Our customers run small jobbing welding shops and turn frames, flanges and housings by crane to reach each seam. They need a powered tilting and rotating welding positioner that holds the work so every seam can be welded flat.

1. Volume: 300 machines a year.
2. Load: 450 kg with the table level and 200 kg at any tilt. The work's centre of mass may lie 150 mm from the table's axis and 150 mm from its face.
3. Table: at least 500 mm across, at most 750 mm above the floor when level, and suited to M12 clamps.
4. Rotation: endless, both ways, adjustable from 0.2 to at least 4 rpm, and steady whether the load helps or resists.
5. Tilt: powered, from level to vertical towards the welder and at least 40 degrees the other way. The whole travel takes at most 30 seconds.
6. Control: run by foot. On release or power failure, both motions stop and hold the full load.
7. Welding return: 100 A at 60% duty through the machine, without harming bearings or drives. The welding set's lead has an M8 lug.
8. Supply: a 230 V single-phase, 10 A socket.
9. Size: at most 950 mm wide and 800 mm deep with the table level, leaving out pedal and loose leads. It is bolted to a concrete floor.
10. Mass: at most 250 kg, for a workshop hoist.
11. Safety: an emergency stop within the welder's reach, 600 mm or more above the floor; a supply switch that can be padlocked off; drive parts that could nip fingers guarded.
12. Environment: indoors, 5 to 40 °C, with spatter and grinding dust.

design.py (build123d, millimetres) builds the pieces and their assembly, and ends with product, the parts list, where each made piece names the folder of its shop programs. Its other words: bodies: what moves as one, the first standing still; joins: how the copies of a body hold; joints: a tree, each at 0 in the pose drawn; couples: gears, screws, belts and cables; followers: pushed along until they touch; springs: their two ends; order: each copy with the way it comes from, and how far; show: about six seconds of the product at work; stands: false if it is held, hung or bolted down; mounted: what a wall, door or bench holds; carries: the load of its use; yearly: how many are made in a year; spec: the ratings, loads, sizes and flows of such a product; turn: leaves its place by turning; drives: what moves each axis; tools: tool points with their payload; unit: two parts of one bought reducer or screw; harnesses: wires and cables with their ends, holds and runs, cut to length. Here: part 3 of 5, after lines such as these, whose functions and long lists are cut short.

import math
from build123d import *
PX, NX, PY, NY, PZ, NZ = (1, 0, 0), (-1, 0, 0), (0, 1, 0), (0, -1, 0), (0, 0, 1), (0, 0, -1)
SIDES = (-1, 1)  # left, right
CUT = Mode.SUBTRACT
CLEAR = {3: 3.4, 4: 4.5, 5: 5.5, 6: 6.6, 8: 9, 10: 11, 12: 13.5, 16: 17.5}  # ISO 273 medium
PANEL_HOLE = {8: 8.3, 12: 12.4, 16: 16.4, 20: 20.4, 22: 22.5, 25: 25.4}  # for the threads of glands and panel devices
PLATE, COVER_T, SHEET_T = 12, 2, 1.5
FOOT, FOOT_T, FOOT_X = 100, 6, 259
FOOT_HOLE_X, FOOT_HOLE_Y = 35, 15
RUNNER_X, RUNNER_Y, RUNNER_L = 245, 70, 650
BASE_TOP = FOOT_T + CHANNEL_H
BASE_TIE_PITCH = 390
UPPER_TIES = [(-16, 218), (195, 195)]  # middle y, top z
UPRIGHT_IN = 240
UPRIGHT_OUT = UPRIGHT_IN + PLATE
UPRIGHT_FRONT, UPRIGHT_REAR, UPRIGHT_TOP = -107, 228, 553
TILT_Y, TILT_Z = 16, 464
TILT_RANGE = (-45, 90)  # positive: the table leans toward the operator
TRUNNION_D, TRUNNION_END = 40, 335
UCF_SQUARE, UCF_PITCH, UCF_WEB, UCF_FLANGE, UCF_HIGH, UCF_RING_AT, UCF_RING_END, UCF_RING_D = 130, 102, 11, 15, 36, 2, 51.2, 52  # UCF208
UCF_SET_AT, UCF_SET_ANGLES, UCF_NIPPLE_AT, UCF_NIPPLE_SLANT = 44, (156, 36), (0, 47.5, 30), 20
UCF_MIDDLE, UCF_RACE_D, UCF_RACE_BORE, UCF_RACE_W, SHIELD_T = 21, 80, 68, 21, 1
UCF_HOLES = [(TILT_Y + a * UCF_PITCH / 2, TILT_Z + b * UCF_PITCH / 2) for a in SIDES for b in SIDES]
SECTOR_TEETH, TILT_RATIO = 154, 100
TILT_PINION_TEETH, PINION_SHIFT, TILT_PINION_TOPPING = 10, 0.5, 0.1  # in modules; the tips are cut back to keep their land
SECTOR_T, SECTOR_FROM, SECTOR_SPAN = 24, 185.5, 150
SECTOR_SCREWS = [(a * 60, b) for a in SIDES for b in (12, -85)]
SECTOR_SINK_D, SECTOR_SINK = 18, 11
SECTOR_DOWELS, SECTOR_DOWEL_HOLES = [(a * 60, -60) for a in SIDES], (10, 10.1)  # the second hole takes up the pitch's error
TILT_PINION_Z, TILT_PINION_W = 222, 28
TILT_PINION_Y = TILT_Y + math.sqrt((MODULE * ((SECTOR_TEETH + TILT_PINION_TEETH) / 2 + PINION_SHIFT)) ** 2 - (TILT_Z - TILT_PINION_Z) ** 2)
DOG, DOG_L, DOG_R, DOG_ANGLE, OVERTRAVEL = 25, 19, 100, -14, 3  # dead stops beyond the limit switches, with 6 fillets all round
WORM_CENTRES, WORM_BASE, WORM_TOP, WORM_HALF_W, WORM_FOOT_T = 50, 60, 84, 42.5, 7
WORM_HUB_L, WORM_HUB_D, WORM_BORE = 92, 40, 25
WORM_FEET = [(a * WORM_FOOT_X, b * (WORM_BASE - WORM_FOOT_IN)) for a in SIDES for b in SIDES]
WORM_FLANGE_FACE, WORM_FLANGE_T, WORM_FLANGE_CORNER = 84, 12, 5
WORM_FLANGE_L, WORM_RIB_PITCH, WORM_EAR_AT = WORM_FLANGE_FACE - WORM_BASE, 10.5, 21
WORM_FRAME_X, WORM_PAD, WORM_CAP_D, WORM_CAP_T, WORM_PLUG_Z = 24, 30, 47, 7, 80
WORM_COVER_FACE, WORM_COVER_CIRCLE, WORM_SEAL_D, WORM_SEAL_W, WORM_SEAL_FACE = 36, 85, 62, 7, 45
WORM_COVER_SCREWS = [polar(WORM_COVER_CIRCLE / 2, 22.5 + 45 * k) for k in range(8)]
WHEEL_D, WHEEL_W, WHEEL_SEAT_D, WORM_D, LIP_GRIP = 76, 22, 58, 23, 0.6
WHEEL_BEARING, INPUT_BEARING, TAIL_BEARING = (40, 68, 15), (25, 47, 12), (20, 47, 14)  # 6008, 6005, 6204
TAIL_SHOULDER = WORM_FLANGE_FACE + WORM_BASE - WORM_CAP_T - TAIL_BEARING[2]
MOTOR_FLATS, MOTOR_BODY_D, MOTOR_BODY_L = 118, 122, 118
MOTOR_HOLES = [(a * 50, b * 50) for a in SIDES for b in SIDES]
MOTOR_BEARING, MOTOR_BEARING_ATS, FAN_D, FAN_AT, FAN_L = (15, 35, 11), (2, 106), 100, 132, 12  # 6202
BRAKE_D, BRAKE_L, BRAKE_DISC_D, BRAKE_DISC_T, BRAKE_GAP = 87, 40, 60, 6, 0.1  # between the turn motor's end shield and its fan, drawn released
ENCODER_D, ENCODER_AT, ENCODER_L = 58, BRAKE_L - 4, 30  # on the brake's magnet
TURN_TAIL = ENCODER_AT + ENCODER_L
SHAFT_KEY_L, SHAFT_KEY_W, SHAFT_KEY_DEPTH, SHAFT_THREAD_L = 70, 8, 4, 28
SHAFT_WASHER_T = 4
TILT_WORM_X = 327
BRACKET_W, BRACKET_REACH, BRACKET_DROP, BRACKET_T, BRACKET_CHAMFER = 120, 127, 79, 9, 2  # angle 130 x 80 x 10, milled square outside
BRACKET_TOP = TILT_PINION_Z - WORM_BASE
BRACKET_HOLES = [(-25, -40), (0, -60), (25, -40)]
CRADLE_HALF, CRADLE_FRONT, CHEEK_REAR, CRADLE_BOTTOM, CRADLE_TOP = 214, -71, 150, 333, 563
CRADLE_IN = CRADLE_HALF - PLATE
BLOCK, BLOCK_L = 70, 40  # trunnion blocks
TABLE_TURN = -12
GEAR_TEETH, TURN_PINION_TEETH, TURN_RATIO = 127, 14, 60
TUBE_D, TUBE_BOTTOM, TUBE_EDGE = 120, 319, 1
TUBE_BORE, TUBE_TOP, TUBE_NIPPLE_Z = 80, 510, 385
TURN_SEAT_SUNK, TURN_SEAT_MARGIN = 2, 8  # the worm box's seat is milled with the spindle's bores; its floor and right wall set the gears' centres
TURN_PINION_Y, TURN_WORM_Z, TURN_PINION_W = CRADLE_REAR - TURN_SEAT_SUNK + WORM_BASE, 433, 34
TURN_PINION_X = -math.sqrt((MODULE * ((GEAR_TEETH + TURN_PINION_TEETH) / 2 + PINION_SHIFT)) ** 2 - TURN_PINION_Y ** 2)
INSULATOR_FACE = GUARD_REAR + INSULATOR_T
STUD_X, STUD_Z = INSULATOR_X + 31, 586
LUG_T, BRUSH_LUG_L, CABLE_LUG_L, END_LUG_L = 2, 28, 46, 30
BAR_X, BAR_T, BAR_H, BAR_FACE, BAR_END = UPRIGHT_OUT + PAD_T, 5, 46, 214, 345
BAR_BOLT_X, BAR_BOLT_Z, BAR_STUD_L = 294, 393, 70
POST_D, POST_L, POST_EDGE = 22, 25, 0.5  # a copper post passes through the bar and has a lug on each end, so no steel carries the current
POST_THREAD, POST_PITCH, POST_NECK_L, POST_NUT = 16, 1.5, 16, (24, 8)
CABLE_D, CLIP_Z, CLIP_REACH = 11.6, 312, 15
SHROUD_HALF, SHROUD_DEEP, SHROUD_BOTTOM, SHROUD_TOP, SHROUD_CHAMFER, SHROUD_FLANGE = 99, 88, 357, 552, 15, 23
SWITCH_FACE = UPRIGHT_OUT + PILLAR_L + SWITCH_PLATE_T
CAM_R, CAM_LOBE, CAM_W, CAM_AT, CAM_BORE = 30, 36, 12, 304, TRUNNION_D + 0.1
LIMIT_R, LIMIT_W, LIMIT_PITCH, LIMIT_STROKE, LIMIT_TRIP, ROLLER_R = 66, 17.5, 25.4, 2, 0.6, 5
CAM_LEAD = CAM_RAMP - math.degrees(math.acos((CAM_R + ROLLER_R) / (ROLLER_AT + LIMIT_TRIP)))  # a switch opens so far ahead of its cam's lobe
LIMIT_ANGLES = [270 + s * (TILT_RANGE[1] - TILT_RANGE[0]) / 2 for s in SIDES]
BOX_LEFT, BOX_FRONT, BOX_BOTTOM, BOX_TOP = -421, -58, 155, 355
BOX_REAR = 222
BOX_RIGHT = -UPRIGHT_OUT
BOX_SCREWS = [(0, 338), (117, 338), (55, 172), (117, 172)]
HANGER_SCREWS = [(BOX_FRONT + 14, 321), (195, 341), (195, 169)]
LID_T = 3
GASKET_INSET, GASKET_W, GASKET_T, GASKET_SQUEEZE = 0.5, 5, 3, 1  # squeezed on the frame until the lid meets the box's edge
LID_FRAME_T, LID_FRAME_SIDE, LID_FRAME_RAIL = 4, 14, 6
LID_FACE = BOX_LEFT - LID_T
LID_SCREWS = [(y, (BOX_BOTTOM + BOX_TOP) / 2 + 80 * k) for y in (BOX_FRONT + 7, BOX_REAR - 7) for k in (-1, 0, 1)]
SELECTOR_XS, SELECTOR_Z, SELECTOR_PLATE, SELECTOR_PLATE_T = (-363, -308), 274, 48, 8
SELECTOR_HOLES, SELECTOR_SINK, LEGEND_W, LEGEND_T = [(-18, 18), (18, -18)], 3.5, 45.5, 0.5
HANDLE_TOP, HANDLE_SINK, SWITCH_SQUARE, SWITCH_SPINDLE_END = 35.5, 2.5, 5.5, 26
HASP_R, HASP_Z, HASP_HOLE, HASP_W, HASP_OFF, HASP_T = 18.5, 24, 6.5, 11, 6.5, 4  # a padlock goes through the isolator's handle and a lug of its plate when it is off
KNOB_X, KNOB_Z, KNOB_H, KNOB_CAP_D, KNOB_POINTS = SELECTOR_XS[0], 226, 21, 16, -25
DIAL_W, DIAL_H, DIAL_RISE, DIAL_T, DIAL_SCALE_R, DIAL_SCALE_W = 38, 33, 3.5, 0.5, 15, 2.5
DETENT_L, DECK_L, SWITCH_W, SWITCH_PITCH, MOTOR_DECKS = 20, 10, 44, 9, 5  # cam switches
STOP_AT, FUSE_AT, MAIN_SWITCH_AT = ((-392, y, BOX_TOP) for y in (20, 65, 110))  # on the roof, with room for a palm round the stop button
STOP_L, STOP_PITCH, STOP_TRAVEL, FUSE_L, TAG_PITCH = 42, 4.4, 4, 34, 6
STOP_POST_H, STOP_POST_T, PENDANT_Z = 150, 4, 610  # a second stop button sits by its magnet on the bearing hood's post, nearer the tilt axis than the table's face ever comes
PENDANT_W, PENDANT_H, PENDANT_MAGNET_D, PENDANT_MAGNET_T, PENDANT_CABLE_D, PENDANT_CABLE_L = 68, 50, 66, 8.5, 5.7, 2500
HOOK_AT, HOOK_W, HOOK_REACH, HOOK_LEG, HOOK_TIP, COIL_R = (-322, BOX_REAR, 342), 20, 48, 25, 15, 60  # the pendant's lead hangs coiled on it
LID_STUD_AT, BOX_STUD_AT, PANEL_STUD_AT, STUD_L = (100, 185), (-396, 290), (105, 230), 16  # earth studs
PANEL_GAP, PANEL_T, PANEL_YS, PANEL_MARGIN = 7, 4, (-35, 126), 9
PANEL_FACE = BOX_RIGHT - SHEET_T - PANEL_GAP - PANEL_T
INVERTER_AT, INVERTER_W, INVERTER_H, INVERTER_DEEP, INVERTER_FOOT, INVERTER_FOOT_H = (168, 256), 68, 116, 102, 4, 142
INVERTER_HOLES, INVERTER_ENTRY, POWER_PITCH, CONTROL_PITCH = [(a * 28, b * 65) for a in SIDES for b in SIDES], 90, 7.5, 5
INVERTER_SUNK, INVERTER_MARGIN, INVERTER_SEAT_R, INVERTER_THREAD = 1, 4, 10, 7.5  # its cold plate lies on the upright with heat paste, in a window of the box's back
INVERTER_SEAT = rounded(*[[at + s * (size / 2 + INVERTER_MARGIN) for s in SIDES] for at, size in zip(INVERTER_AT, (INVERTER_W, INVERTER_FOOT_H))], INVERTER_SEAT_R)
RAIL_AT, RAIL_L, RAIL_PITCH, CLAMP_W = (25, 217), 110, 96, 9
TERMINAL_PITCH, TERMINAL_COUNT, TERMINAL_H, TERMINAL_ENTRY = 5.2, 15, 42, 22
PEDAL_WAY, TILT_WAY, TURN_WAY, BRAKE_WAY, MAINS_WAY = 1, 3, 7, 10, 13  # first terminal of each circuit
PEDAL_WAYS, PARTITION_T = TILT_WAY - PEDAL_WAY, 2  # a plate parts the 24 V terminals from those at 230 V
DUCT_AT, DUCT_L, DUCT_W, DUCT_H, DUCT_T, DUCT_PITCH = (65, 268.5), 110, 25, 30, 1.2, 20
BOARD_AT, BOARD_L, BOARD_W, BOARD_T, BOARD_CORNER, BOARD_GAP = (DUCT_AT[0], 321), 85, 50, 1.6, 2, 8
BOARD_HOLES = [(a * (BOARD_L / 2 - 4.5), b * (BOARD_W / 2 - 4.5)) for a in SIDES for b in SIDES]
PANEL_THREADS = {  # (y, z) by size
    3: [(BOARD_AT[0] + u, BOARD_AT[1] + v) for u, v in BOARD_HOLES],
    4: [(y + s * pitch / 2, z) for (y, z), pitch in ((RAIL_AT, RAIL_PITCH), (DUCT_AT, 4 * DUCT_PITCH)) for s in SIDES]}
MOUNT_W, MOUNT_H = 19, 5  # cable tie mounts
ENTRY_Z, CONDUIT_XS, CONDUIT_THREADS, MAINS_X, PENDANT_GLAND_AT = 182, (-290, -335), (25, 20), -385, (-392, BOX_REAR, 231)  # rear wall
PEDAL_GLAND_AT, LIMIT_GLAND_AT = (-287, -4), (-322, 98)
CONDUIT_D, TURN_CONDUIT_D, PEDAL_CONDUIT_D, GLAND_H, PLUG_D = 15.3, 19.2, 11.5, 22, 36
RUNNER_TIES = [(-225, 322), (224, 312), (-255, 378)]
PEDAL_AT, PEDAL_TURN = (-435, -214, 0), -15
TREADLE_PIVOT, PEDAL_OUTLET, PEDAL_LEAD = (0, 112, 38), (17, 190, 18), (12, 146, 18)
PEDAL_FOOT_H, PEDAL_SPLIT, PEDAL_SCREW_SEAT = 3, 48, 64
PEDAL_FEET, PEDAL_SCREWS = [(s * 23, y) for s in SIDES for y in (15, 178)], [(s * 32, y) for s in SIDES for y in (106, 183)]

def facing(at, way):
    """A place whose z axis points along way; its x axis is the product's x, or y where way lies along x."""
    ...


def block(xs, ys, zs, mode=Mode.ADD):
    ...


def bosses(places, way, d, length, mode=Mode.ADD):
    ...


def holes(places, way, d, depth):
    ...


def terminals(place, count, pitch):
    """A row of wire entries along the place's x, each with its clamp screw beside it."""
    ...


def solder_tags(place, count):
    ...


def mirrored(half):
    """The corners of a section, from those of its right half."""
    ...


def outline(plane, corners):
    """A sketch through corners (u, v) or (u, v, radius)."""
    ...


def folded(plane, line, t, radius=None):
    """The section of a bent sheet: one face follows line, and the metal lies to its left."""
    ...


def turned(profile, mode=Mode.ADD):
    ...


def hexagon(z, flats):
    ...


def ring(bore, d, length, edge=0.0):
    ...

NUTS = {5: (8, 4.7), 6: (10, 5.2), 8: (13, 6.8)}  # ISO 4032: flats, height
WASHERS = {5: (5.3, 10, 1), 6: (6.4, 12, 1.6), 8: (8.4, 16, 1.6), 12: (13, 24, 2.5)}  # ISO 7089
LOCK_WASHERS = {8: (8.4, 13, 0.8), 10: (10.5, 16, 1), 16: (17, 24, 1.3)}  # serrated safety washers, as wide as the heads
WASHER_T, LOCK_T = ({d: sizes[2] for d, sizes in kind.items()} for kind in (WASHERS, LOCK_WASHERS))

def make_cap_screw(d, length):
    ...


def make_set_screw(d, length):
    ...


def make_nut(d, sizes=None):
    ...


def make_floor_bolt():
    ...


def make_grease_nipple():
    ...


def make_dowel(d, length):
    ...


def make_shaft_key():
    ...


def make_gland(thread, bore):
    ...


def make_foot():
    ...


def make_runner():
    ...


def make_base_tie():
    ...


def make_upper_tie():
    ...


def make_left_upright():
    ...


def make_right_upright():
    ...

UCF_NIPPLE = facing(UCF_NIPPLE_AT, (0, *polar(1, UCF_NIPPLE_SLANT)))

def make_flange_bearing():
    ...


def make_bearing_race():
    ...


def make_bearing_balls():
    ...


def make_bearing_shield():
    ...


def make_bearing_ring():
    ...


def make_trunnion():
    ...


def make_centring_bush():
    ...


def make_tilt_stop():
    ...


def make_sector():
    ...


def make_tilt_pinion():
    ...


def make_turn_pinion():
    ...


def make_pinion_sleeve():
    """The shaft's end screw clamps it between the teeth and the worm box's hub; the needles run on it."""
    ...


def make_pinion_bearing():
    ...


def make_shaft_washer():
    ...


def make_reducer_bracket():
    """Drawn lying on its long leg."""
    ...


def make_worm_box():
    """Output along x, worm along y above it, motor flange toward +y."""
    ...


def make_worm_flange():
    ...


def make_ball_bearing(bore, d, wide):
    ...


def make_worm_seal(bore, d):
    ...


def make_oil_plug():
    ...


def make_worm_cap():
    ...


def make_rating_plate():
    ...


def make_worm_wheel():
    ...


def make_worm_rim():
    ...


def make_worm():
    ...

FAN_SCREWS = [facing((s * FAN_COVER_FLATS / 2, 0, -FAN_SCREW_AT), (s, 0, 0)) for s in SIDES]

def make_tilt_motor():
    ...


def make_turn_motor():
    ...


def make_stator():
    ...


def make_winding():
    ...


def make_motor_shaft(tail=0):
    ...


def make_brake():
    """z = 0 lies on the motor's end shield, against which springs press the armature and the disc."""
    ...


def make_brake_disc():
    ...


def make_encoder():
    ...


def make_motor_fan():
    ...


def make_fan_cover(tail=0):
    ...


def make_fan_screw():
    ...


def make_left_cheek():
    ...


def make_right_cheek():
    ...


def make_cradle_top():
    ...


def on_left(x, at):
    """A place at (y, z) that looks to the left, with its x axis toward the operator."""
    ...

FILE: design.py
def make_box_back():
    line = [(BOX_LEFT, BOX_BOTTOM), (BOX_RIGHT, BOX_BOTTOM), (BOX_RIGHT, BOX_TOP - SHEET_T)]
    with BuildPart() as p:
        extrude(folded(Plane.XZ.offset(SHEET_T - BOX_REAR), line, SHEET_T), BOX_REAR - BOX_FRONT - 2 * SHEET_T)
        fillet(p.edges().filter_by(Axis.X).group_by(Axis.Z)[-1], SHEET_T)
        holes([(BOX_RIGHT, y, z) for y, z in HANGER_SCREWS + BOX_SCREWS], NX, CLEAR[6], SHEET_T)
        holes([(*PEDAL_GLAND_AT, BOX_BOTTOM)], PZ, PANEL_HOLE[16], SHEET_T)
        extrude(outline(Plane.YZ.offset(BOX_RIGHT), INVERTER_SEAT), -SHEET_T, mode=CUT)  # the upright closes this window
    return p.part


def box_mouth(side, rail, radius):
    """The inside of the box at x = 0, less side at front and rear, and less rail at roof and floor."""
    with BuildSketch(Plane.YZ) as sketch:
        with Locations(((BOX_FRONT + BOX_REAR) / 2, (BOX_BOTTOM + BOX_TOP) / 2)):
            RectangleRounded(BOX_REAR - BOX_FRONT - 2 * (SHEET_T + side), BOX_TOP - BOX_BOTTOM - 2 * (SHEET_T + rail), radius)
    return sketch.sketch


def make_lid_frame():
    with BuildPart() as p:
        extrude(box_mouth(0, 0, SHEET_T), LID_FRAME_T)
        extrude(box_mouth(LID_FRAME_SIDE, LID_FRAME_RAIL, 1), LID_FRAME_T, mode=CUT)
        holes([(0, y, z) for y, z in LID_SCREWS], PX, 4, LID_FRAME_T)
    return p.part


def make_lid_gasket():
    side = LID_FRAME_SIDE - LID_FRAME_RAIL + GASKET_INSET
    with BuildPart() as p:  # inside the screws, at its free thickness
        extrude(box_mouth(side, GASKET_INSET, GASKET_W + 1), GASKET_T)
        extrude(box_mouth(side + GASKET_W, GASKET_INSET + GASKET_W, 1), GASKET_T, mode=CUT)
    return p.part


def make_box_lid():
    with BuildPart() as p:
        extrude(box_mouth(-SHEET_T, -SHEET_T, 2 * SHEET_T), LID_T)
        holes([(0, y, z) for y, z in LID_SCREWS], PX, CLEAR[4], LID_T)
        holes([(0, *LID_STUD_AT)], PX, 5, LID_T)
    return p.part


def make_cable_hook():
    with BuildPart() as p:
        extrude(folded(Plane.YZ, [(HOOK_REACH, HOOK_TIP), (HOOK_REACH, 0), (0, 0), (0, -HOOK_LEG)], COVER_T), HOOK_W / 2, both=True)
    return p.part


def make_mounting_panel():
    with BuildPart() as p:
        block((0, PANEL_T), PANEL_YS, (BOX_BOTTOM + PANEL_MARGIN, BOX_TOP - PANEL_MARGIN))
        fillet(p.edges().filter_by(Axis.X), PANEL_T)
        for d, places in ((CLEAR[6], BOX_SCREWS), (5, [PANEL_STUD_AT]), *PANEL_THREADS.items()):
            holes([(0, y, z) for y, z in places], PX, d, PANEL_T)
    return p.part


def make_panel_spacer():
    return ring(CLEAR[6], 12, PANEL_GAP)


INVERTER_IN, INVERTER_RELAY, INVERTER_OUT = (facing((u, s * INVERTER_H / 2, INVERTER_ENTRY), (0, s, 0)) for u, s in ((-10, 1), (16, 1), (0, -1)))
INVERTER_CONTROL, INVERTER_ENCODER = (facing((INVERTER_W / 2, v, INVERTER_ENTRY), PX) for v in (0, -38))
INVERTER_SAFE = Pos(4, PENDANT_GLAND_AT[2] - INVERTER_AT[1], INVERTER_DEEP) * Rot(0, 0, 90)


def make_inverter():
    xs, ys = [s * INVERTER_W / 2 for s in SIDES], [s * INVERTER_H / 2 for s in SIDES]
    with BuildPart() as p:
        block(xs, [s * INVERTER_FOOT_H / 2 for s in SIDES], (0, INVERTER_FOOT))  # cold plate
        block(xs, ys, (INVERTER_FOOT, INVERTER_DEEP))
        block((-25, 25), (-5, 43), (INVERTER_DEEP, INVERTER_DEEP + 3))  # keypad with its display
        block((-19, 19), (24, 38), (INVERTER_DEEP + 2.5, INVERTER_DEEP + 3), CUT)
        with Locations((0, 9, INVERTER_DEEP + 3)), GridLocations(14, 12, 3, 2):
            Box(9, 7, 2)
        holes([(u, v, 0) for u, v in INVERTER_HOLES], PZ, CLEAR[4], INVERTER_FOOT)
        for place, count, pitch in ((INVERTER_IN, 3, POWER_PITCH), (INVERTER_RELAY, 2, POWER_PITCH), (INVERTER_OUT, 3, POWER_PITCH),
                                    (INVERTER_CONTROL, 8, CONTROL_PITCH), (INVERTER_ENCODER, 4, CONTROL_PITCH)):
            us = [(k - (count - 1) / 2) * pitch for k in range(count)]
            holes([spot(place, u) for u in us], heading(place, NZ), 3, 6)
            holes([(*spot(place, u, 0, -4)[:2], INVERTER_DEEP) for u in us], NZ, 3.5, 4)  # the clamp screws face the lid
        with Locations(INVERTER_SAFE), GridLocations(CONTROL_PITCH, 1, 4, 1):  # push-in terminals
            holes([(0, 0, 0)], NZ, 3, 6)
    return p.part


def make_din_rail():
    line = [(-17.5, 6.5), (-13.5, 6.5), (-13.5, 0), (13.5, 0), (13.5, 6.5), (17.5, 6.5)]
    with BuildPart() as p:  # EN 60715 35 x 7.5
        extrude(folded(Plane.YZ, line, 1, 0.8), RAIL_L / 2, both=True)
        holes([(s * RAIL_PITCH / 2, 0, 0) for s in SIDES], PZ, CLEAR[4], 1)
    return p.part


def rail_device(wide, half):
    """A body that clips over the rail's lips; half: its outline from one clip up to the middle."""
    side = [(17.55, 7.5), (17.55, 6.45), (17, 6.45), (17.55, 4.5)] + half
    extrude(outline(Plane.YZ, mirrored(side)), wide / 2, both=True)

def make_terminal_strip(count):
    with BuildPart() as p:
        rail_device(count * TERMINAL_PITCH, [(TERMINAL_H / 2, 4.5), (TERMINAL_H / 2, 32), (13, 46)])
        with Locations((0, 0, 46)), GridLocations(TERMINAL_PITCH, 16, count, 2):
            Hole(1.8, 10)
        with GridLocations(TERMINAL_PITCH, 1, count, 1):
            for s in SIDES:
                holes([(0, s * TERMINAL_H / 2, TERMINAL_ENTRY)], (0, -s, 0), 3.6, 8)
    return p.part


def make_partition():
    with BuildPart() as p:
        rail_device(PARTITION_T, [(TERMINAL_H / 2 + 3, 4.5), (TERMINAL_H / 2 + 3, 34), (15, 49)])
    return p.part


def make_end_clamp():
    with BuildPart() as p:
        rail_device(CLAMP_W, [(TERMINAL_H / 2, 4.5), (TERMINAL_H / 2, 22), (10, 35)])
        holes([(0, 0, 35)], NZ, 4.5, 8)
    return p.part


def make_duct():
    half = DUCT_W / 2
    wall = [(half, 0), (half, DUCT_H - 5), (half - 1.8, DUCT_H - 4), (half - 1.8, DUCT_H - 2.5), (half - 1.2, DUCT_H - 2.5), (half - 1.6, DUCT_H - 1),
            (half - 3, DUCT_H - 1), (half - 3, DUCT_H - 4.7), (half - DUCT_T, DUCT_H - 5.7), (half - DUCT_T, DUCT_T)]
    with BuildPart() as p:
        extrude(outline(Plane.YZ, mirrored(wall)), DUCT_L / 2, both=True)
        with GridLocations(DUCT_PITCH, 1, 5, 1):
            block((-4, 4), (-half, half), (6, DUCT_H), CUT)
        holes([(s * 2 * DUCT_PITCH, 0, 0) for s in SIDES], PZ, CLEAR[4], DUCT_T)
    return p.part


def make_duct_cover():
    half = DUCT_W / 2
    lip = [(half, DUCT_H), (half, DUCT_H - 3.8), (half - 1.2, DUCT_H - 3.8), (half - 1.75, DUCT_H - 2.55), (half - 1.15, DUCT_H - 2.55), (half - 1.15, DUCT_H - 1)]
    with BuildPart() as p:
        extrude(outline(Plane.YZ, mirrored(lip)), DUCT_L / 2, both=True)
    return p.part


def make_tie_mount():
    with BuildPart() as p:  # the wires lie along x
        Box(MOUNT_W, MOUNT_W, 1.5, align=(Align.CENTER, Align.CENTER, Align.MIN))
        block((-4, 4), (-3, 3), (0, MOUNT_H))
        block((-2.2, 2.2), (-3, 3), (1.5, MOUNT_H - 1.5), CUT)
    return p.part


def make_earth_stud():
    with BuildPart() as p:
        turned([(0, 0), (2.5, 0), (2.5, STUD_L - 0.6), (1.9, STUD_L), (0, STUD_L)])
    return p.part


FUSE_TAGS = facing((0, 0, -FUSE_L), NZ)


def make_fuse_holder():
    with BuildPart() as p:
        turned([(0, 6 - FUSE_L), (5.5, 6 - FUSE_L), (5.5, -10), (6, -10), (6, 0), (7.5, 0), (7.5, 3), (6.5, 3), (6, 12, 1), (0, 12)])
        holes([(*polar(7, 45 * k), 4) for k in range(8)], PZ, 2.5, 8)  # the cap's flutes
        solder_tags(FUSE_TAGS, 2)
    return p.part


def make_relay_board():
    with BuildPart() as p:
        with BuildSketch():
            RectangleRounded(BOARD_L, BOARD_W, BOARD_CORNER)
            with Locations(*BOARD_HOLES):
                Circle(1.6, mode=CUT)
        extrude(amount=BOARD_T)
    return p.part


def make_board_post():
    with BuildPart() as p:
        extrude(hexagon(0, 5.5), BOARD_GAP)
        bosses([(0, 0, 0)], NZ, 3, 5)
        holes([(0, 0, BOARD_GAP)], NZ, 3, 6)
    return p.part


def switch_back(decks):
    return facing((0, 0, -SHEET_T - DETENT_L - decks * DECK_L), NZ)


MOTOR_POLES = [facing((0, -SWITCH_W / 2, -SHEET_T - DETENT_L - 2.8 - k * DECK_L), NY) * Rot(0, 0, 180) for k in range(3)]
BRAKE_POLE = Pos(0, 0, -DECK_L) * Rot(0, 0, 180) * MOTOR_POLES[-1]


def cam_switch(decks, rear_terminals, poles=()):
    """z = 0 is the panel's outer face, as for its plate, spindle and handle. The last deck's terminals face backward; poles: place and count of the others'."""
    with BuildPart() as p:
        with BuildSketch(Plane.XY.offset(-SHEET_T)):
            RectangleRounded(SWITCH_W, SWITCH_W, 3)
        extrude(amount=-DETENT_L - decks * DECK_L)
        for k in range(decks):
            with BuildSketch(Plane.XY.offset(-SHEET_T - DETENT_L - k * DECK_L)):
                Rectangle(SWITCH_W, SWITCH_W)
                RectangleRounded(SWITCH_W - 2, SWITCH_W - 2, 3, mode=CUT)
            extrude(amount=0.6, mode=CUT)
        holes([(0, 0, -SHEET_T)], NZ, 8.1, DETENT_L)
        holes([(u, v, -SHEET_T) for u, v in SELECTOR_HOLES], NZ, 3, 10)
        for place, count in poles:
            terminals(place, count, SWITCH_PITCH)
        terminals(switch_back(decks), rear_terminals, SWITCH_PITCH)
    return p.part


def make_motor_selector():
    return cam_switch(MOTOR_DECKS, 3, [*[(place, 3) for place in MOTOR_POLES], (BRAKE_POLE, 2)])


def make_direction_selector():
    return cam_switch(1, 3)


def make_main_switch():
    return cam_switch(1, 4)


def make_switch_spindle():
    with BuildPart() as p:
        bosses([(0, 0, SELECTOR_PLATE_T)], NZ, 8, SELECTOR_PLATE_T + SHEET_T + DETENT_L)
        Box(SWITCH_SQUARE, SWITCH_SQUARE, SWITCH_SPINDLE_END, align=(Align.CENTER, Align.CENTER, Align.MIN))
        holes([(0, 0, SWITCH_SPINDLE_END)], NZ, 3, 9)
    return p.part


def make_escutcheon():
    with BuildPart() as p:
        with BuildSketch():
            RectangleRounded(SELECTOR_PLATE, SELECTOR_PLATE, 4)
        extrude(amount=SELECTOR_PLATE_T)
        with BuildSketch(Plane.XY.offset(SELECTOR_PLATE_T)):
            RectangleRounded(LEGEND_W + 0.2, LEGEND_W + 0.2, 3)
        extrude(amount=-LEGEND_T, mode=CUT)
        Hole(5)
        with Locations(*[(u, v, SELECTOR_PLATE_T) for u, v in SELECTOR_HOLES]):
            CounterBoreHole(CLEAR[3] / 2, 3, SELECTOR_SINK)
    return p.part


def make_legend_plate():
    with BuildPart() as p:
        with BuildSketch():
            RectangleRounded(LEGEND_W, LEGEND_W, 3)
            Circle(6, mode=CUT)
        extrude(amount=LEGEND_T)
    return p.part


def make_switch_handle():
    base, top = SELECTOR_PLATE_T + 0.5, HANDLE_TOP
    with BuildPart() as p:
        extrude(outline(Plane.XY.offset(base), mirrored([(3.6, -25, 2), (5.2, 0), (4.4, 14, 2)])), top - base)
        extrude(outline(Plane.YZ, [(-26, base + 4), (12.5, base + 4), (11.5, 24, 6), (3.5, top, 2), (-26, top)]), 6, both=True, mode=Mode.INTERSECT)
        turned([(0, base), (14, base), (13.6, base + 4, 1), (11.5, base + 4), (11, base + 7, 1.5), (0, base + 7)])
        extrude(outline(Plane.YZ, [(10, 25.5), (12, 27), (7, 34), (5, 32.5)]), 0.7, both=True, mode=CUT)  # pointer
        Box(SWITCH_SQUARE + 0.1, SWITCH_SQUARE + 0.1, 2 * SWITCH_SPINDLE_END, mode=CUT)
        with Locations((0, 0, top)):
            CounterBoreHole(CLEAR[3] / 2, 3, HANDLE_SINK)
    return p.part


def make_isolator_plate():
    lug = mirrored([(HASP_W / 2, 0), (HASP_W / 2, HASP_Z + HASP_HOLE, 4)])
    with BuildPart() as p:
        add(make_escutcheon())
        extrude(Pos(-HASP_R, HASP_OFF) * outline(Plane.XZ, lug), -HASP_T)
        holes([(-HASP_R, HASP_OFF, HASP_Z)], PY, HASP_HOLE, HASP_T)
    return p.part


def make_isolator_handle():
    with BuildPart() as p:
        add(make_switch_handle())
        holes([(-HASP_OFF, -HASP_R, HASP_Z)], PX, HASP_HOLE, 2 * HASP_OFF)
    return p.part


POT_TAGS = facing((17, 0, -12), PX)


def make_potentiometer():
    with BuildPart() as p:
        turned([(0, -SHEET_T - 14), (12, -SHEET_T - 14), (12, -SHEET_T), (4, -SHEET_T), (4, 6), (3.05, 6), (3.05, -10), (0, -10)])
        block((0, 12), (-8, 8), (-13, -11))
        solder_tags(POT_TAGS, 3)
    return p.part


def make_potentiometer_shaft():
    with BuildPart() as p:
        bosses([(0, 0, -10)], PZ, 6, 25)
    return p.part


def make_knob_dial():
    with BuildPart() as p:
        with BuildSketch():
            with Locations((0, DIAL_RISE)):
                RectangleRounded(DIAL_W, DIAL_H, 1)
            Circle(PANEL_HOLE[8] / 2, mode=CUT)
        extrude(amount=DIAL_T)
        with BuildSketch(Plane.XY.offset(DIAL_T)):  # the scale widens with the speed
            with BuildLine():
                inner = CenterArc((0, 0), DIAL_SCALE_R, 0, 180)
                outer = ThreePointArc([polar(DIAL_SCALE_R + DIAL_SCALE_W - k, 90 * k) for k in range(3)])
                Line(inner @ 0, outer @ 0)
                Line(inner @ 1, outer @ 1)
            make_face()
        extrude(amount=-0.2, mode=CUT)
    return p.part


def make_speed_knob():
    cap, seat = KNOB_CAP_D / 2, KNOB_H - DIAL_T
    with BuildPart() as p:
        turned([(8.5, 1), (14, 1), (14, 3), (12.5, 5), (12, KNOB_H, 1), (cap, KNOB_H), (cap, seat), (0, seat), (0, 15), (3, 15), (3, 7), (8.5, 7)])
        holes([(*polar(16.6, KNOB_POINTS + 360 * (k + 0.5) / 7), 5.5) for k in range(7)], PZ, 12, KNOB_H)  # flutes
        with Locations(Rot(0, 0, KNOB_POINTS)):  # pointer
            block((11.6, 15), (-0.4, 0.4), (3.5, KNOB_H), CUT)
            block((cap + 0.5, 15), (-0.4, 0.4), (seat, KNOB_H), CUT)
    return p.part


def make_knob_cap():
    with BuildPart() as p:
        bosses([(0, 0, KNOB_H)], NZ, KNOB_CAP_D, DIAL_T)
    return p.part


STOP_TERMINALS = facing((0, 0, -STOP_L), NZ)


def make_stop_switch():
    with BuildPart() as p:
        turned([(0, -STOP_L), (10, -STOP_L), (10, -14), (11, -14), (11, 0), (14.5, 0), (14.5, 8), (6.05, 8), (6.05, -10), (0, -10)])
        terminals(STOP_TERMINALS, 4, STOP_PITCH)
    return p.part


def make_stop_button():
    with BuildPart() as p:
        turned([(0, -6), (6, -6), (6, 14), (20, 16), (20, 25, 6), (0, 25)])
    return p.part


PENDANT_OUTLET = facing((-PENDANT_W / 2, 0, 18 - PENDANT_H), NX)


def make_pendant_stop_switch():
    with BuildPart() as p:  # z = 0 is its lid's face
        with BuildSketch():
            RectangleRounded(PENDANT_W, PENDANT_W, 6)
        extrude(amount=-PENDANT_H)
        fillet(p.edges().group_by(Axis.Z)[-1], 3)
        bosses([(0, 0, 0)], PZ, 29, 8)
        holes([(0, 0, 8)], NZ, 12.1, 18)
        with Locations(PENDANT_OUTLET):
            add(make_gland(16, PENDANT_CABLE_D))
    return p.part


def make_pendant_magnet():
    with BuildPart() as p:
        turned([(0, 0), (PENDANT_MAGNET_D / 2, 0), (PENDANT_MAGNET_D / 2, PENDANT_MAGNET_T, 3), (0, PENDANT_MAGNET_T)])
    return p.part


def make_mains_plug():
    with BuildPart() as p:  # the cord leaves along -y
        bosses([(0, 0, 0)], PY, 11, 16)
        with Locations(facing((0, 30, 0), PY)):
            Cone(9, PLUG_D / 2, 28)
        bosses([(0, 44, 0)], PY, PLUG_D, 6)
        for angle in (0, 120, 240):
            with Locations(Rot(0, angle, 0)):
                block((-0.8, 0.8), (50, 67), (-12.5, -6.2))
    return p.part


# ================================================================ foot switch
def make_pedal_base():
    sole, rear = Plane.XY.offset(PEDAL_FOOT_H), PEDAL_OUTLET[1]
    with BuildPart() as p:
        extrude(outline(sole, mirrored([(30, 8, 5), (30, 110)])), 7)
        extrude(outline(sole, mirrored([(38, 102, 4), (38, rear, 4)])), PEDAL_SPLIT - PEDAL_FOOT_H)
        with BuildSketch(sole):
            with Locations((0, 19)):
                SlotOverall(12, 6, rotation=90)
        extrude(amount=7, mode=CUT)
        block((-24.2, 24.2), (102, 122), (26, PEDAL_SPLIT), CUT)
        holes([(-32, *TREADLE_PIVOT[1:])], PX, 6.1, 64)
        extrude(outline(sole.offset(4), mirrored([(27, 126, 4), (27, rear - 8, 4)])), PEDAL_SPLIT, mode=CUT)  # switch chamber
        holes([PEDAL_OUTLET], NY, 16, 8)
        holes([(x, y, PEDAL_SPLIT) for x, y in PEDAL_SCREWS], NZ, 4, 12)
    return p.part


def make_pedal_switch():
    with BuildPart() as p:
        block((-24.5, 24.5), (128, PEDAL_LEAD[1]), (PEDAL_FOOT_H + 4, 31))
        fillet(p.edges().filter_by(Axis.Y), 2)
        bosses([(0, 137, 31)], PZ, 7, 6)
    return p.part


def make_pedal_foot():
    with BuildPart() as p:
        turned([(0, 0), (6, 0, 1), (6, PEDAL_FOOT_H), (0, PEDAL_FOOT_H)])
    return p.part


def make_pedal_treadle():
    with BuildPart() as p:
        extrude(outline(Plane.XY.offset(40), mirrored([(6, 20, 2), (6, 10, 2), (31, 10, 5), (31, 98)])), 6.5)
        with Locations((0, 54, 46.5)), GridLocations(1, 7.5, 1, 11):  # tread
            Box(64, 4, 3, mode=CUT)
        block((-24, 24), (96, 117), (33, 44))
        bosses([(-31.8, *TREADLE_PIVOT[1:])], PX, 6, 63.6)
    return p.part


def make_pedal_guard():
    def arch(y, high, half, inset):
        side = [(52.5 - inset, 4 - inset), (half - inset, high - 13 - inset / 2, 5), (half - 14 - inset / 2, high - inset, 5)]
        return outline(Plane.XZ.offset(-y), mirrored(side))

    rear, split = PEDAL_OUTLET[1], PEDAL_SPLIT
    with BuildPart() as p:
        extrude(outline(Plane.YZ, [(98, split), (rear, split), (rear - 4, 84, 5), (98, 97)]), 37, both=True)  # switch cap
        fillet(p.faces().filter_by(Axis.X).edges().filter_by(lambda e: e.center().Z > 60 and e.center().Y > 100), 3)
        extrude(outline(Plane.XY.offset(split), mirrored([(41, 100), (41, rear + 3, 5)])), 5)
        for s in SIDES:  # skirts
            extrude(outline(Plane.XZ.offset(-100), [(s * 38.2, 4), (s * 46, 4), (s * 45, 54, 5), (s * 36, 56), (s * 36, split), (s * 38.2, split)]), -50)
        loft([arch(0, 119.5, 50.5, 0), arch(102, 99.5, 45, 0)])
        loft([arch(0, 119.5, 50.5, 2.5), arch(99.5, 100, 45, 2.5)], mode=CUT)
        block((-34, 34), (97, 103), (0, split), CUT)
        with BuildSketch(Plane.XY.offset(PEDAL_SCREW_SEAT)):
            with Locations(*[(1.1 * x, y + 2) for x, y in PEDAL_SCREWS]):
                RectangleRounded(18, 14, 3)
        extrude(amount=50, mode=CUT)
        holes([(x, y, split) for x, y in PEDAL_SCREWS], PZ, CLEAR[4], PEDAL_SCREW_SEAT - split)
        extrude(outline(Plane.XY.offset(split), mirrored([(23, 105, 4), (23, rear - 8, 4)])), 32, mode=CUT)
    return p.part


# ================================================================ places
def spot(place, x=0.0, y=0.0, z=0.0):
    return list((place * Pos(x, y, z)).position)


def heading(place, way=PZ):
    return [round(v, 6) for v in Vector(spot(place, *way)) - place.position]


def mesh_turn(u, v, wheel, pinion, wheel_turn=0):
    """How far a pinion at (u, v) from its wheel's axis is turned, so that a tooth stands in the wheel's gap."""
    line = math.degrees(math.atan2(v, u))
    return line + 180 + ((line - wheel_turn) * wheel + 180) / pinion


def on_tilt_axis(x):
    return facing((x, TILT_Y, TILT_Z), PX)


def on_rail(first, count):
    """The middle of some of the rail terminals, counted from the front."""
    return RAIL * Pos(((TERMINAL_COUNT - count) / 2 - first + 1) * TERMINAL_PITCH + PARTITION_T * (first < TILT_WAY), 0, 0)


def on_spindle(z):
    return Pos(0, 0, z) * Rot(0, 0, TABLE_TURN)


FLIP = Rot(180, 0, 0)
FEET = [(s, e, s * FOOT_X, RUNNER_Y + e * (RUNNER_L - FOOT) / 2) for s in SIDES for e in SIDES]
FLOOR_BOLTS = [Pos(x + s * FOOT_HOLE_X, y - e * FOOT_HOLE_Y, FOOT_T) for s, e, x, y in FEET]
FLANGE_BEARINGS = [Location(Plane(origin=(s * UPRIGHT_OUT, TILT_Y, TILT_Z), x_dir=(0, s, 0), z_dir=(s, 0, 0))) for s in SIDES]
RING_SCREWS = [at * Rot(0, 0, a) * facing((TRUNNION_D / 2 + 6, 0, UCF_SET_AT), PX) for at in FLANGE_BEARINGS for a in UCF_SET_ANGLES]
TILT_STOPS = [on_tilt_axis(-UPRIGHT_IN) * Rot(0, 0, DOG_ANGLE) * Pos(DOG_R, 0, 0),  # one on the upright, two on the cradle
              *[on_tilt_axis(-CRADLE_HALF - DOG_L) * Rot(0, 0, DOG_ANGLE - end - s * OVERTRAVEL) * Pos(DOG_R, -s * DOG, 0) for s, end in zip(SIDES, TILT_RANGE)]]
TILT_BOX = Pos(TILT_WORM_X, TILT_PINION_Y, TILT_PINION_Z)
TURN_BOX = Location(Plane(origin=(TURN_PINION_X, TURN_PINION_Y, TURN_WORM_Z), x_dir=PZ, z_dir=PY))
WORM_BOXES = (TILT_BOX, TURN_BOX)
RATING_PLATE, WORM_CAP = facing((0, 10 - WORM_BASE, -12), NY), facing((0, WORM_CAP_T - WORM_BASE, WORM_CENTRES), NY)
WORM_SEALS, WORM_SCREWS = [facing((s * WORM_SEAL_FACE, 0, 0), (s, 0, 0)) for s in SIDES], [facing((WORM_COVER_FACE, y, z), PX) for y, z in WORM_COVER_SCREWS]
WHEEL_BEARINGS = [facing((s * WORM_COVER_FACE, 0, 0), (-s, 0, 0)) for s in SIDES]
TILT_MOTOR, TURN_MOTOR = MOTORS = [at * facing((0, WORM_FLANGE_FACE, WORM_CENTRES), NY) * Rot(0, 0, a) for at, a in zip(WORM_BOXES, (0, -90))]
TILT_SHAFT = facing(spot(TILT_BOX, -WORM_HUB_L / 2), NX) * Rot(0, 0, -mesh_turn(TILT_PINION_Y - TILT_Y, TILT_PINION_Z - TILT_Z, SECTOR_TEETH, TILT_PINION_TEETH))
TURN_SHAFT = facing(spot(TURN_BOX, WORM_HUB_L / 2), PZ) * Rot(0, 0, mesh_turn(TURN_PINION_X, TURN_PINION_Y, GEAR_TEETH, TURN_PINION_TEETH, TABLE_TURN))
SHAFTS = (TILT_SHAFT, TURN_SHAFT)
SHAFT_ENDS = [at * Pos(0, 0, -WORM_HUB_L - SHAFT_WASHER_T) * FLIP for at in SHAFTS]
TILT_FEET, TURN_FEET = ([at * Pos(x, y, -WORM_BASE - t) * FLIP for x, y in WORM_FEET] for at, t in zip(WORM_BOXES, (BRACKET_T, PLATE - TURN_SEAT_SUNK)))
NIPPLES = [*[at * UCF_NIPPLE for at in FLANGE_BEARINGS], facing((0, -TUBE_D / 2, TUBE_NIPPLE_Z), NY)]
STUD = facing((STUD_X, INSULATOR_FACE, STUD_Z), PY)
BRUSH_LUG, CABLE_LUG = STUD * Rot(0, 0, 79), STUD * Pos(0, 0, LUG_T + NUTS[6][1]) * Rot(0, 0, 44)
BAR_BOLT = facing((BAR_BOLT_X, BAR_FACE, BAR_BOLT_Z), NY)
END_LUG = BAR_BOLT * Pos(0, 0, POST_L) * Rot(0, 0, -68)
POST = BAR_BOLT * FLIP
LEAD_SEAT = POST * Pos(0, 0, POST_NECK_L)  # the welding set's lead goes on the post's end, under washer and wing nut
CAMS = [on_tilt_axis(-CAM_AT - k * CAM_W) * Rot(0, 0, angle - end - s * CAM_LEAD)  # each is set to open its own switch at one end of the range
        for k, s, angle, end in zip((1, 2), SIDES, LIMIT_ANGLES, TILT_RANGE)]
CAM_SCREWS = [at * facing((-CAM_R, 0, CAM_W / 2), NX) for at in CAMS]
LIMITS = [on_tilt_axis(-SWITCH_FACE - k * CAM_W) * Rot(0, 0, angle) * Pos(LIMIT_R, 0, 0) for k, angle in enumerate(LIMIT_ANGLES)]
LIMIT_HEADS = [[at * Pos(0, s * LIMIT_PITCH / 2, -LIMIT_W) * FLIP for s in SIDES] for at in LIMITS]
SWITCHES = [facing((x, BOX_FRONT, SELECTOR_Z), NY) for x in SELECTOR_XS] + [Pos(MAIN_SWITCH_AT)]
KNOB, STOP, FUSE = facing((KNOB_X, BOX_FRONT, KNOB_Z), NY), Pos(STOP_AT), Pos(FUSE_AT)
PENDANT_SEAT = on_left(-UPRIGHT_OUT - SHROUD_DEEP - STOP_POST_T, (TILT_Y, PENDANT_Z))
PENDANT, PENDANT_GLAND = PENDANT_SEAT * Pos(0, 0, PENDANT_MAGNET_T + PENDANT_H), facing(PENDANT_GLAND_AT, PY)
INVERTER, RAIL, DUCT = on_left(INVERTER_SUNK - UPRIGHT_OUT, INVERTER_AT), on_left(PANEL_FACE, RAIL_AT), on_left(PANEL_FACE, DUCT_AT)
BOARD = on_left(PANEL_FACE - BOARD_GAP, BOARD_AT)
EARTH_STUDS = [facing((BOX_STUD_AT[0], BOX_REAR, BOX_STUD_AT[1]), NY), facing((LID_FACE, *LID_STUD_AT), PX), on_left(PANEL_FACE + PANEL_T, PANEL_STUD_AT)]
EARTH_SEATS = [at * Pos(0, 0, t) for at, t in zip(EARTH_STUDS, (SHEET_T, LID_T, PANEL_T))]
TIE_MOUNTS = [Location(Plane(origin=at, x_dir=along, z_dir=way)) for at, along, way in (  # the box's floor, roof and lid, and the runners
    *[((x, 130, BOX_BOTTOM + SHEET_T), NY, PZ) for x in (-287, -325, -356, -387)],
    ((-345, 120, BOX_TOP - SHEET_T), PY, NZ), ((-382, 168, BOX_TOP - SHEET_T), NX, NZ), ((BOX_LEFT, 150, 200), NY, PX),
    ((-366, 80, BOX_BOTTOM + SHEET_T), (*polar(1, -20), 0), PZ), ((-356, 35, BOX_BOTTOM + SHEET_T), NY, PZ),
    *[((x, y, BASE_TOP), NX, PZ) for x, y in RUNNER_TIES])]
CONDUIT_GLANDS = [facing((x, BOX_REAR, ENTRY_Z), PY) for x in CONDUIT_XS]
CABLE_CLIP = Pos(UPRIGHT_IN + PLATE / 2, UPRIGHT_REAR, CLIP_Z)
MAINS_GLAND = facing((MAINS_X, BOX_REAR, ENTRY_Z), PY)
PEDAL_GLAND, LIMIT_GLAND = facing((*PEDAL_GLAND_AT, BOX_BOTTOM), NZ), facing((*LIMIT_GLAND_AT, BOX_TOP), PZ)
BEHIND_WALL = Pos(0, 0, -SHEET_T) * FLIP
PEDAL = Pos(PEDAL_AT) * Rot(0, 0, PEDAL_TURN)
OUTLET = PEDAL * facing(PEDAL_OUTLET, PY)


def each(piece, places):
    return [at * piece for at in places]


if __name__ == "__main__":
    worm_box, worm_flange, worm_cap, rating_plate, oil_plug = make_worm_box(), make_worm_flange(), make_worm_cap(), make_rating_plate(), make_oil_plug()
    worm_wheel, worm_rim, worm, worm_screw = make_worm_wheel(), make_worm_rim(), make_worm(), make_cap_screw(5, 10)
    worm_seal, input_seal = make_worm_seal(WORM_HUB_D, WORM_SEAL_D), make_worm_seal(*INPUT_BEARING[:2])
    wheel_bearing, input_bearing, tail_bearing, motor_bearing = (make_ball_bearing(*sizes) for sizes in (WHEEL_BEARING, INPUT_BEARING, TAIL_BEARING, MOTOR_BEARING))
    stator, winding, motor_fan, fan_screw, switch_spindle = make_stator(), make_winding(), make_motor_fan(), make_fan_screw(), make_switch_spindle()
    assembly = Compound(children=[
        *each(make_foot(), [Pos(x, y, 0) * Rot(0, 0, 90 - 90 * s) for s, e, x, y in FEET]),  # Foot
        *each(make_runner(), [Pos(s * RUNNER_X, RUNNER_Y, BASE_TOP) * Rot(0, 0, 90) * FLIP for s in SIDES]),  # Runner
        *each(make_base_tie(), [Pos(0, RUNNER_Y + s * BASE_TIE_PITCH / 2, BASE_TOP) * FLIP for s in SIDES]),  # Base tie
        *each(make_upper_tie(), [Pos(0, y, z) * FLIP for y, z in UPPER_TIES]),  # Upper tie
        Pos(-UPRIGHT_OUT, 0, 0) * make_left_upright(),  # Left upright-1
        Pos(UPRIGHT_IN, 0, 0) * make_right_upright(),  # Right upright-1
        *each(ring(8.4, 20, WASHER_T[8]), FLOOR_BOLTS),  # Floor washer
        *each(make_floor_bolt(), [at * Pos(0, 0, WASHER_T[8]) for at in FLOOR_BOLTS]),  # Floor bolt

        *each(make_flange_bearing(), FLANGE_BEARINGS),  # Flange bearing
        *each(make_bearing_race(), FLANGE_BEARINGS),  # Bearing race
        *each(make_bearing_balls(), FLANGE_BEARINGS),  # Bearing balls
        *each(make_bearing_shield(), [at * Pos(0, 0, UCF_MIDDLE + s * UCF_RACE_W / 2) * Rot(90 + 90 * s, 0, 0) for at in FLANGE_BEARINGS for s in SIDES]),  # Bearing shield
        *each(make_bearing_ring(), FLANGE_BEARINGS),  # Bearing ring
        *each(make_set_screw(8, 6), RING_SCREWS),  # Ring screw
        *each(make_grease_nipple(), NIPPLES),  # Grease nipple
        *each(ring(*WASHERS[12]), [facing((s * (UPRIGHT_OUT + UCF_FLANGE), y, z), (s, 0, 0)) for s in SIDES for y, z in UCF_HOLES]),  # Bearing washer
        *each(make_cap_screw(12, 30), [facing((s * (UPRIGHT_OUT + UCF_FLANGE + WASHER_T[12]), y, z), (s, 0, 0)) for s in SIDES for y, z in UCF_HOLES]),  # Bearing screw
        *each(make_centring_bush(), [at * FLIP for at in FLANGE_BEARINGS]),  # Centring bush
        *each(make_trunnion(), [facing((s * (CRADLE_IN - BLOCK_L), TILT_Y, TILT_Z), (s, 0, 0)) for s in SIDES]),  # Trunnion
        *each(make_cap_screw(10, 45), [facing((s * (CRADLE_IN - BLOCK_L / 2), TILT_Y - BLOCK / 2, TILT_Z), NY) for s in SIDES]),  # Trunnion screw
        on_tilt_axis(CRADLE_HALF) * make_sector(),  # Sector-1
        *each(make_cap_screw(10, 25), [on_tilt_axis(CRADLE_HALF) * Pos(u, v, SECTOR_T - SECTOR_SINK) for u, v in SECTOR_SCREWS]),  # Sector screw
        *each(make_dowel(10, 30), [on_tilt_axis(CRADLE_IN) * Pos(u, v, 0) for u, v in SECTOR_DOWELS]),  # Sector dowel
        *each(make_tilt_stop(), TILT_STOPS),  # Tilt stop

        facing((UPRIGHT_IN, TILT_PINION_Y, TILT_PINION_Z), PX) * make_pinion_bearing(),  # Pinion bearing-1
        Pos(UPRIGHT_OUT, TILT_PINION_Y, BRACKET_TOP) * FLIP * make_reducer_bracket(),  # Reducer bracket-1
        *each(make_cap_screw(8, 20), [facing((UPRIGHT_OUT + BRACKET_T, TILT_PINION_Y + y, BRACKET_TOP + z), PX) for y, z in BRACKET_HOLES]),  # Bracket screw

        TILT_SHAFT * make_tilt_pinion(),  # Tilt pinion-1
        TILT_SHAFT * make_pinion_sleeve(),  # Pinion sleeve-1
        TILT_BOX * worm_box,  # Tilt reducer-1
        TILT_BOX * WORM_CAP * worm_cap,  # Tilt reducer cap-1
        TILT_BOX * RATING_PLATE * rating_plate,  # Tilt reducer plate-1
        TILT_BOX * Pos(0, 0, WORM_PLUG_Z) * oil_plug,  # Tilt reducer plug-1
        *each(worm_seal, [TILT_BOX * at for at in WORM_SEALS]),  # Tilt reducer seal
        *each(worm_screw, [TILT_BOX * at for at in WORM_SCREWS]),  # Tilt reducer screw
        TILT_MOTOR * worm_flange,  # Tilt reducer flange-1
        *each(wheel_bearing, [TILT_BOX * at for at in WHEEL_BEARINGS]),  # Tilt wheel bearing
        TILT_SHAFT * worm_wheel,  # Tilt worm wheel-1
        TILT_SHAFT * Pos(0, 0, -(WORM_HUB_L + WHEEL_W) / 2) * worm_rim,  # Tilt worm rim-1
        TILT_MOTOR * Pos(0, 0, WORM_FLANGE_L - WORM_SEAL_W - 1) * FLIP * input_seal,  # Tilt input seal-1
        TILT_MOTOR * Pos(0, 0, WORM_FLANGE_L) * input_bearing,  # Tilt input bearing-1
        TILT_MOTOR * Pos(0, 0, TAIL_SHOULDER) * tail_bearing,  # Tilt tail bearing-1
        TILT_MOTOR * worm,  # Tilt worm-1
        TILT_MOTOR * make_tilt_motor(),  # Tilt motor-1
        TILT_MOTOR * stator,  # Tilt stator-1
        TILT_MOTOR * winding,  # Tilt winding-1
        *each(motor_bearing, [TILT_MOTOR * Pos(0, 0, -at) * FLIP for at in MOTOR_BEARING_ATS]),  # Tilt rotor bearing
        TILT_MOTOR * make_motor_shaft(),  # Tilt motor shaft-1
        TILT_MOTOR * Pos(0, 0, -FAN_AT) * FLIP * motor_fan,  # Tilt fan-1
        TILT_MOTOR * make_fan_cover(),  # Tilt fan cover-1
        *each(fan_screw, [TILT_MOTOR * at for at in FAN_SCREWS]),  # Tilt fan screw
        TURN_SHAFT * make_turn_pinion(),  # Turn pinion-1
        TURN_BOX * worm_box,  # Turn reducer-1
        TURN_BOX * WORM_CAP * worm_cap,  # Turn reducer cap-1
        TURN_BOX * RATING_PLATE * rating_plate,  # Turn reducer plate-1
        TURN_BOX * Pos(0, 0, WORM_PLUG_Z) * oil_plug,  # Turn reducer plug-1
        *each(worm_seal, [TURN_BOX * at for at in WORM_SEALS]),  # Turn reducer seal
        *each(worm_screw, [TURN_BOX * at for at in WORM_SCREWS]),  # Turn reducer screw
        TURN_MOTOR * worm_flange,  # Turn reducer flange-1
        *each(wheel_bearing, [TURN_BOX * at for at in WHEEL_BEARINGS]),  # Turn wheel bearing
        TURN_SHAFT * worm_wheel,  # Turn worm wheel-1
        TURN_SHAFT * Pos(0, 0, -(WORM_HUB_L + WHEEL_W) / 2) * worm_rim,  # Turn worm rim-1
        TURN_MOTOR * Pos(0, 0, WORM_FLANGE_L - WORM_SEAL_W - 1) * FLIP * input_seal,  # Turn input seal-1
        TURN_MOTOR * Pos(0, 0, WORM_FLANGE_L) * input_bearing,  # Turn input bearing-1
        TURN_MOTOR * Pos(0, 0, TAIL_SHOULDER) * tail_bearing,  # Turn tail bearing-1
        TURN_MOTOR * worm,  # Turn worm-1
        TURN_MOTOR * make_turn_motor(),  # Turn motor-1
        TURN_MOTOR * stator,  # Turn stator-1
        TURN_MOTOR * winding,  # Turn winding-1
        *each(motor_bearing, [TURN_MOTOR * Pos(0, 0, -at) * FLIP for at in MOTOR_BEARING_ATS]),  # Turn rotor bearing
        TURN_MOTOR * make_motor_shaft(TURN_TAIL),  # Turn motor shaft-1
        TURN_MOTOR * Pos(0, 0, -MOTOR_BODY_L) * FLIP * make_brake(),  # Turn brake-1
        TURN_MOTOR * Pos(0, 0, -MOTOR_BODY_L - BRAKE_GAP) * FLIP * make_brake_disc(),  # Turn brake disc-1
        TURN_MOTOR * Pos(0, 0, -MOTOR_BODY_L - ENCODER_AT) * FLIP * make_encoder(),  # Turn encoder-1
        TURN_MOTOR * Pos(0, 0, -FAN_AT - TURN_TAIL) * FLIP * motor_fan,  # Turn fan-1
        TURN_MOTOR * make_fan_cover(TURN_TAIL),  # Turn fan cover-1
        *each(fan_screw, [TURN_MOTOR * at for at in FAN_SCREWS]),  # Turn fan screw
        *each(make_shaft_key(), [at * Pos(WORM_BORE / 2 - SHAFT_KEY_DEPTH, 0, -WORM_HUB_L / 2) for at in SHAFTS]),  # Shaft key
        *each(make_shaft_washer(), [at * Pos(0, 0, -WORM_HUB_L) * FLIP for at in SHAFTS]),  # Shaft washer
        *each(ring(*LOCK_WASHERS[10]), SHAFT_ENDS),  # Shaft lock washer
        *each(make_cap_screw(10, 25), [at * Pos(0, 0, LOCK_T[10]) for at in SHAFT_ENDS]),  # Shaft screw
        *each(ring(*LOCK_WASHERS[8]), TILT_FEET + TURN_FEET),  # Foot lock washer
        *each(make_cap_screw(8, 25), [at * Pos(0, 0, LOCK_T[8]) for at in TILT_FEET]),  # Tilt foot screw
        *each(make_cap_screw(8, 30), [at * Pos(0, 0, LOCK_T[8]) for at in TURN_FEET]),  # Turn foot screw
        *each(make_nut(8), [at * Pos(x, y, WORM_FOOT_T - WORM_BASE) * Rot(0, 0, 30) for at in WORM_BOXES for x, y in WORM_FEET]),  # Reducer nut
        *each(ring(*WASHERS[8]), [at * Pos(x, y, WORM_FLANGE_T) for at in MOTORS for x, y in MOTOR_HOLES]),  # Motor washer
        *each(make_cap_screw(8, 25), [at * Pos(x, y, WORM_FLANGE_T + WASHER_T[8]) for at in MOTORS for x, y in MOTOR_HOLES]),  # Motor screw

        Pos(-CRADLE_HALF, 0, TILT_Z) * make_left_cheek(),  # Left cheek-1
        Pos(CRADLE_IN, 0, TILT_Z) * make_right_cheek(),  # Right cheek-1
        Pos(0, 0, CRADLE_TOP - PLATE) * make_cradle_top(),  # Cradle top-1
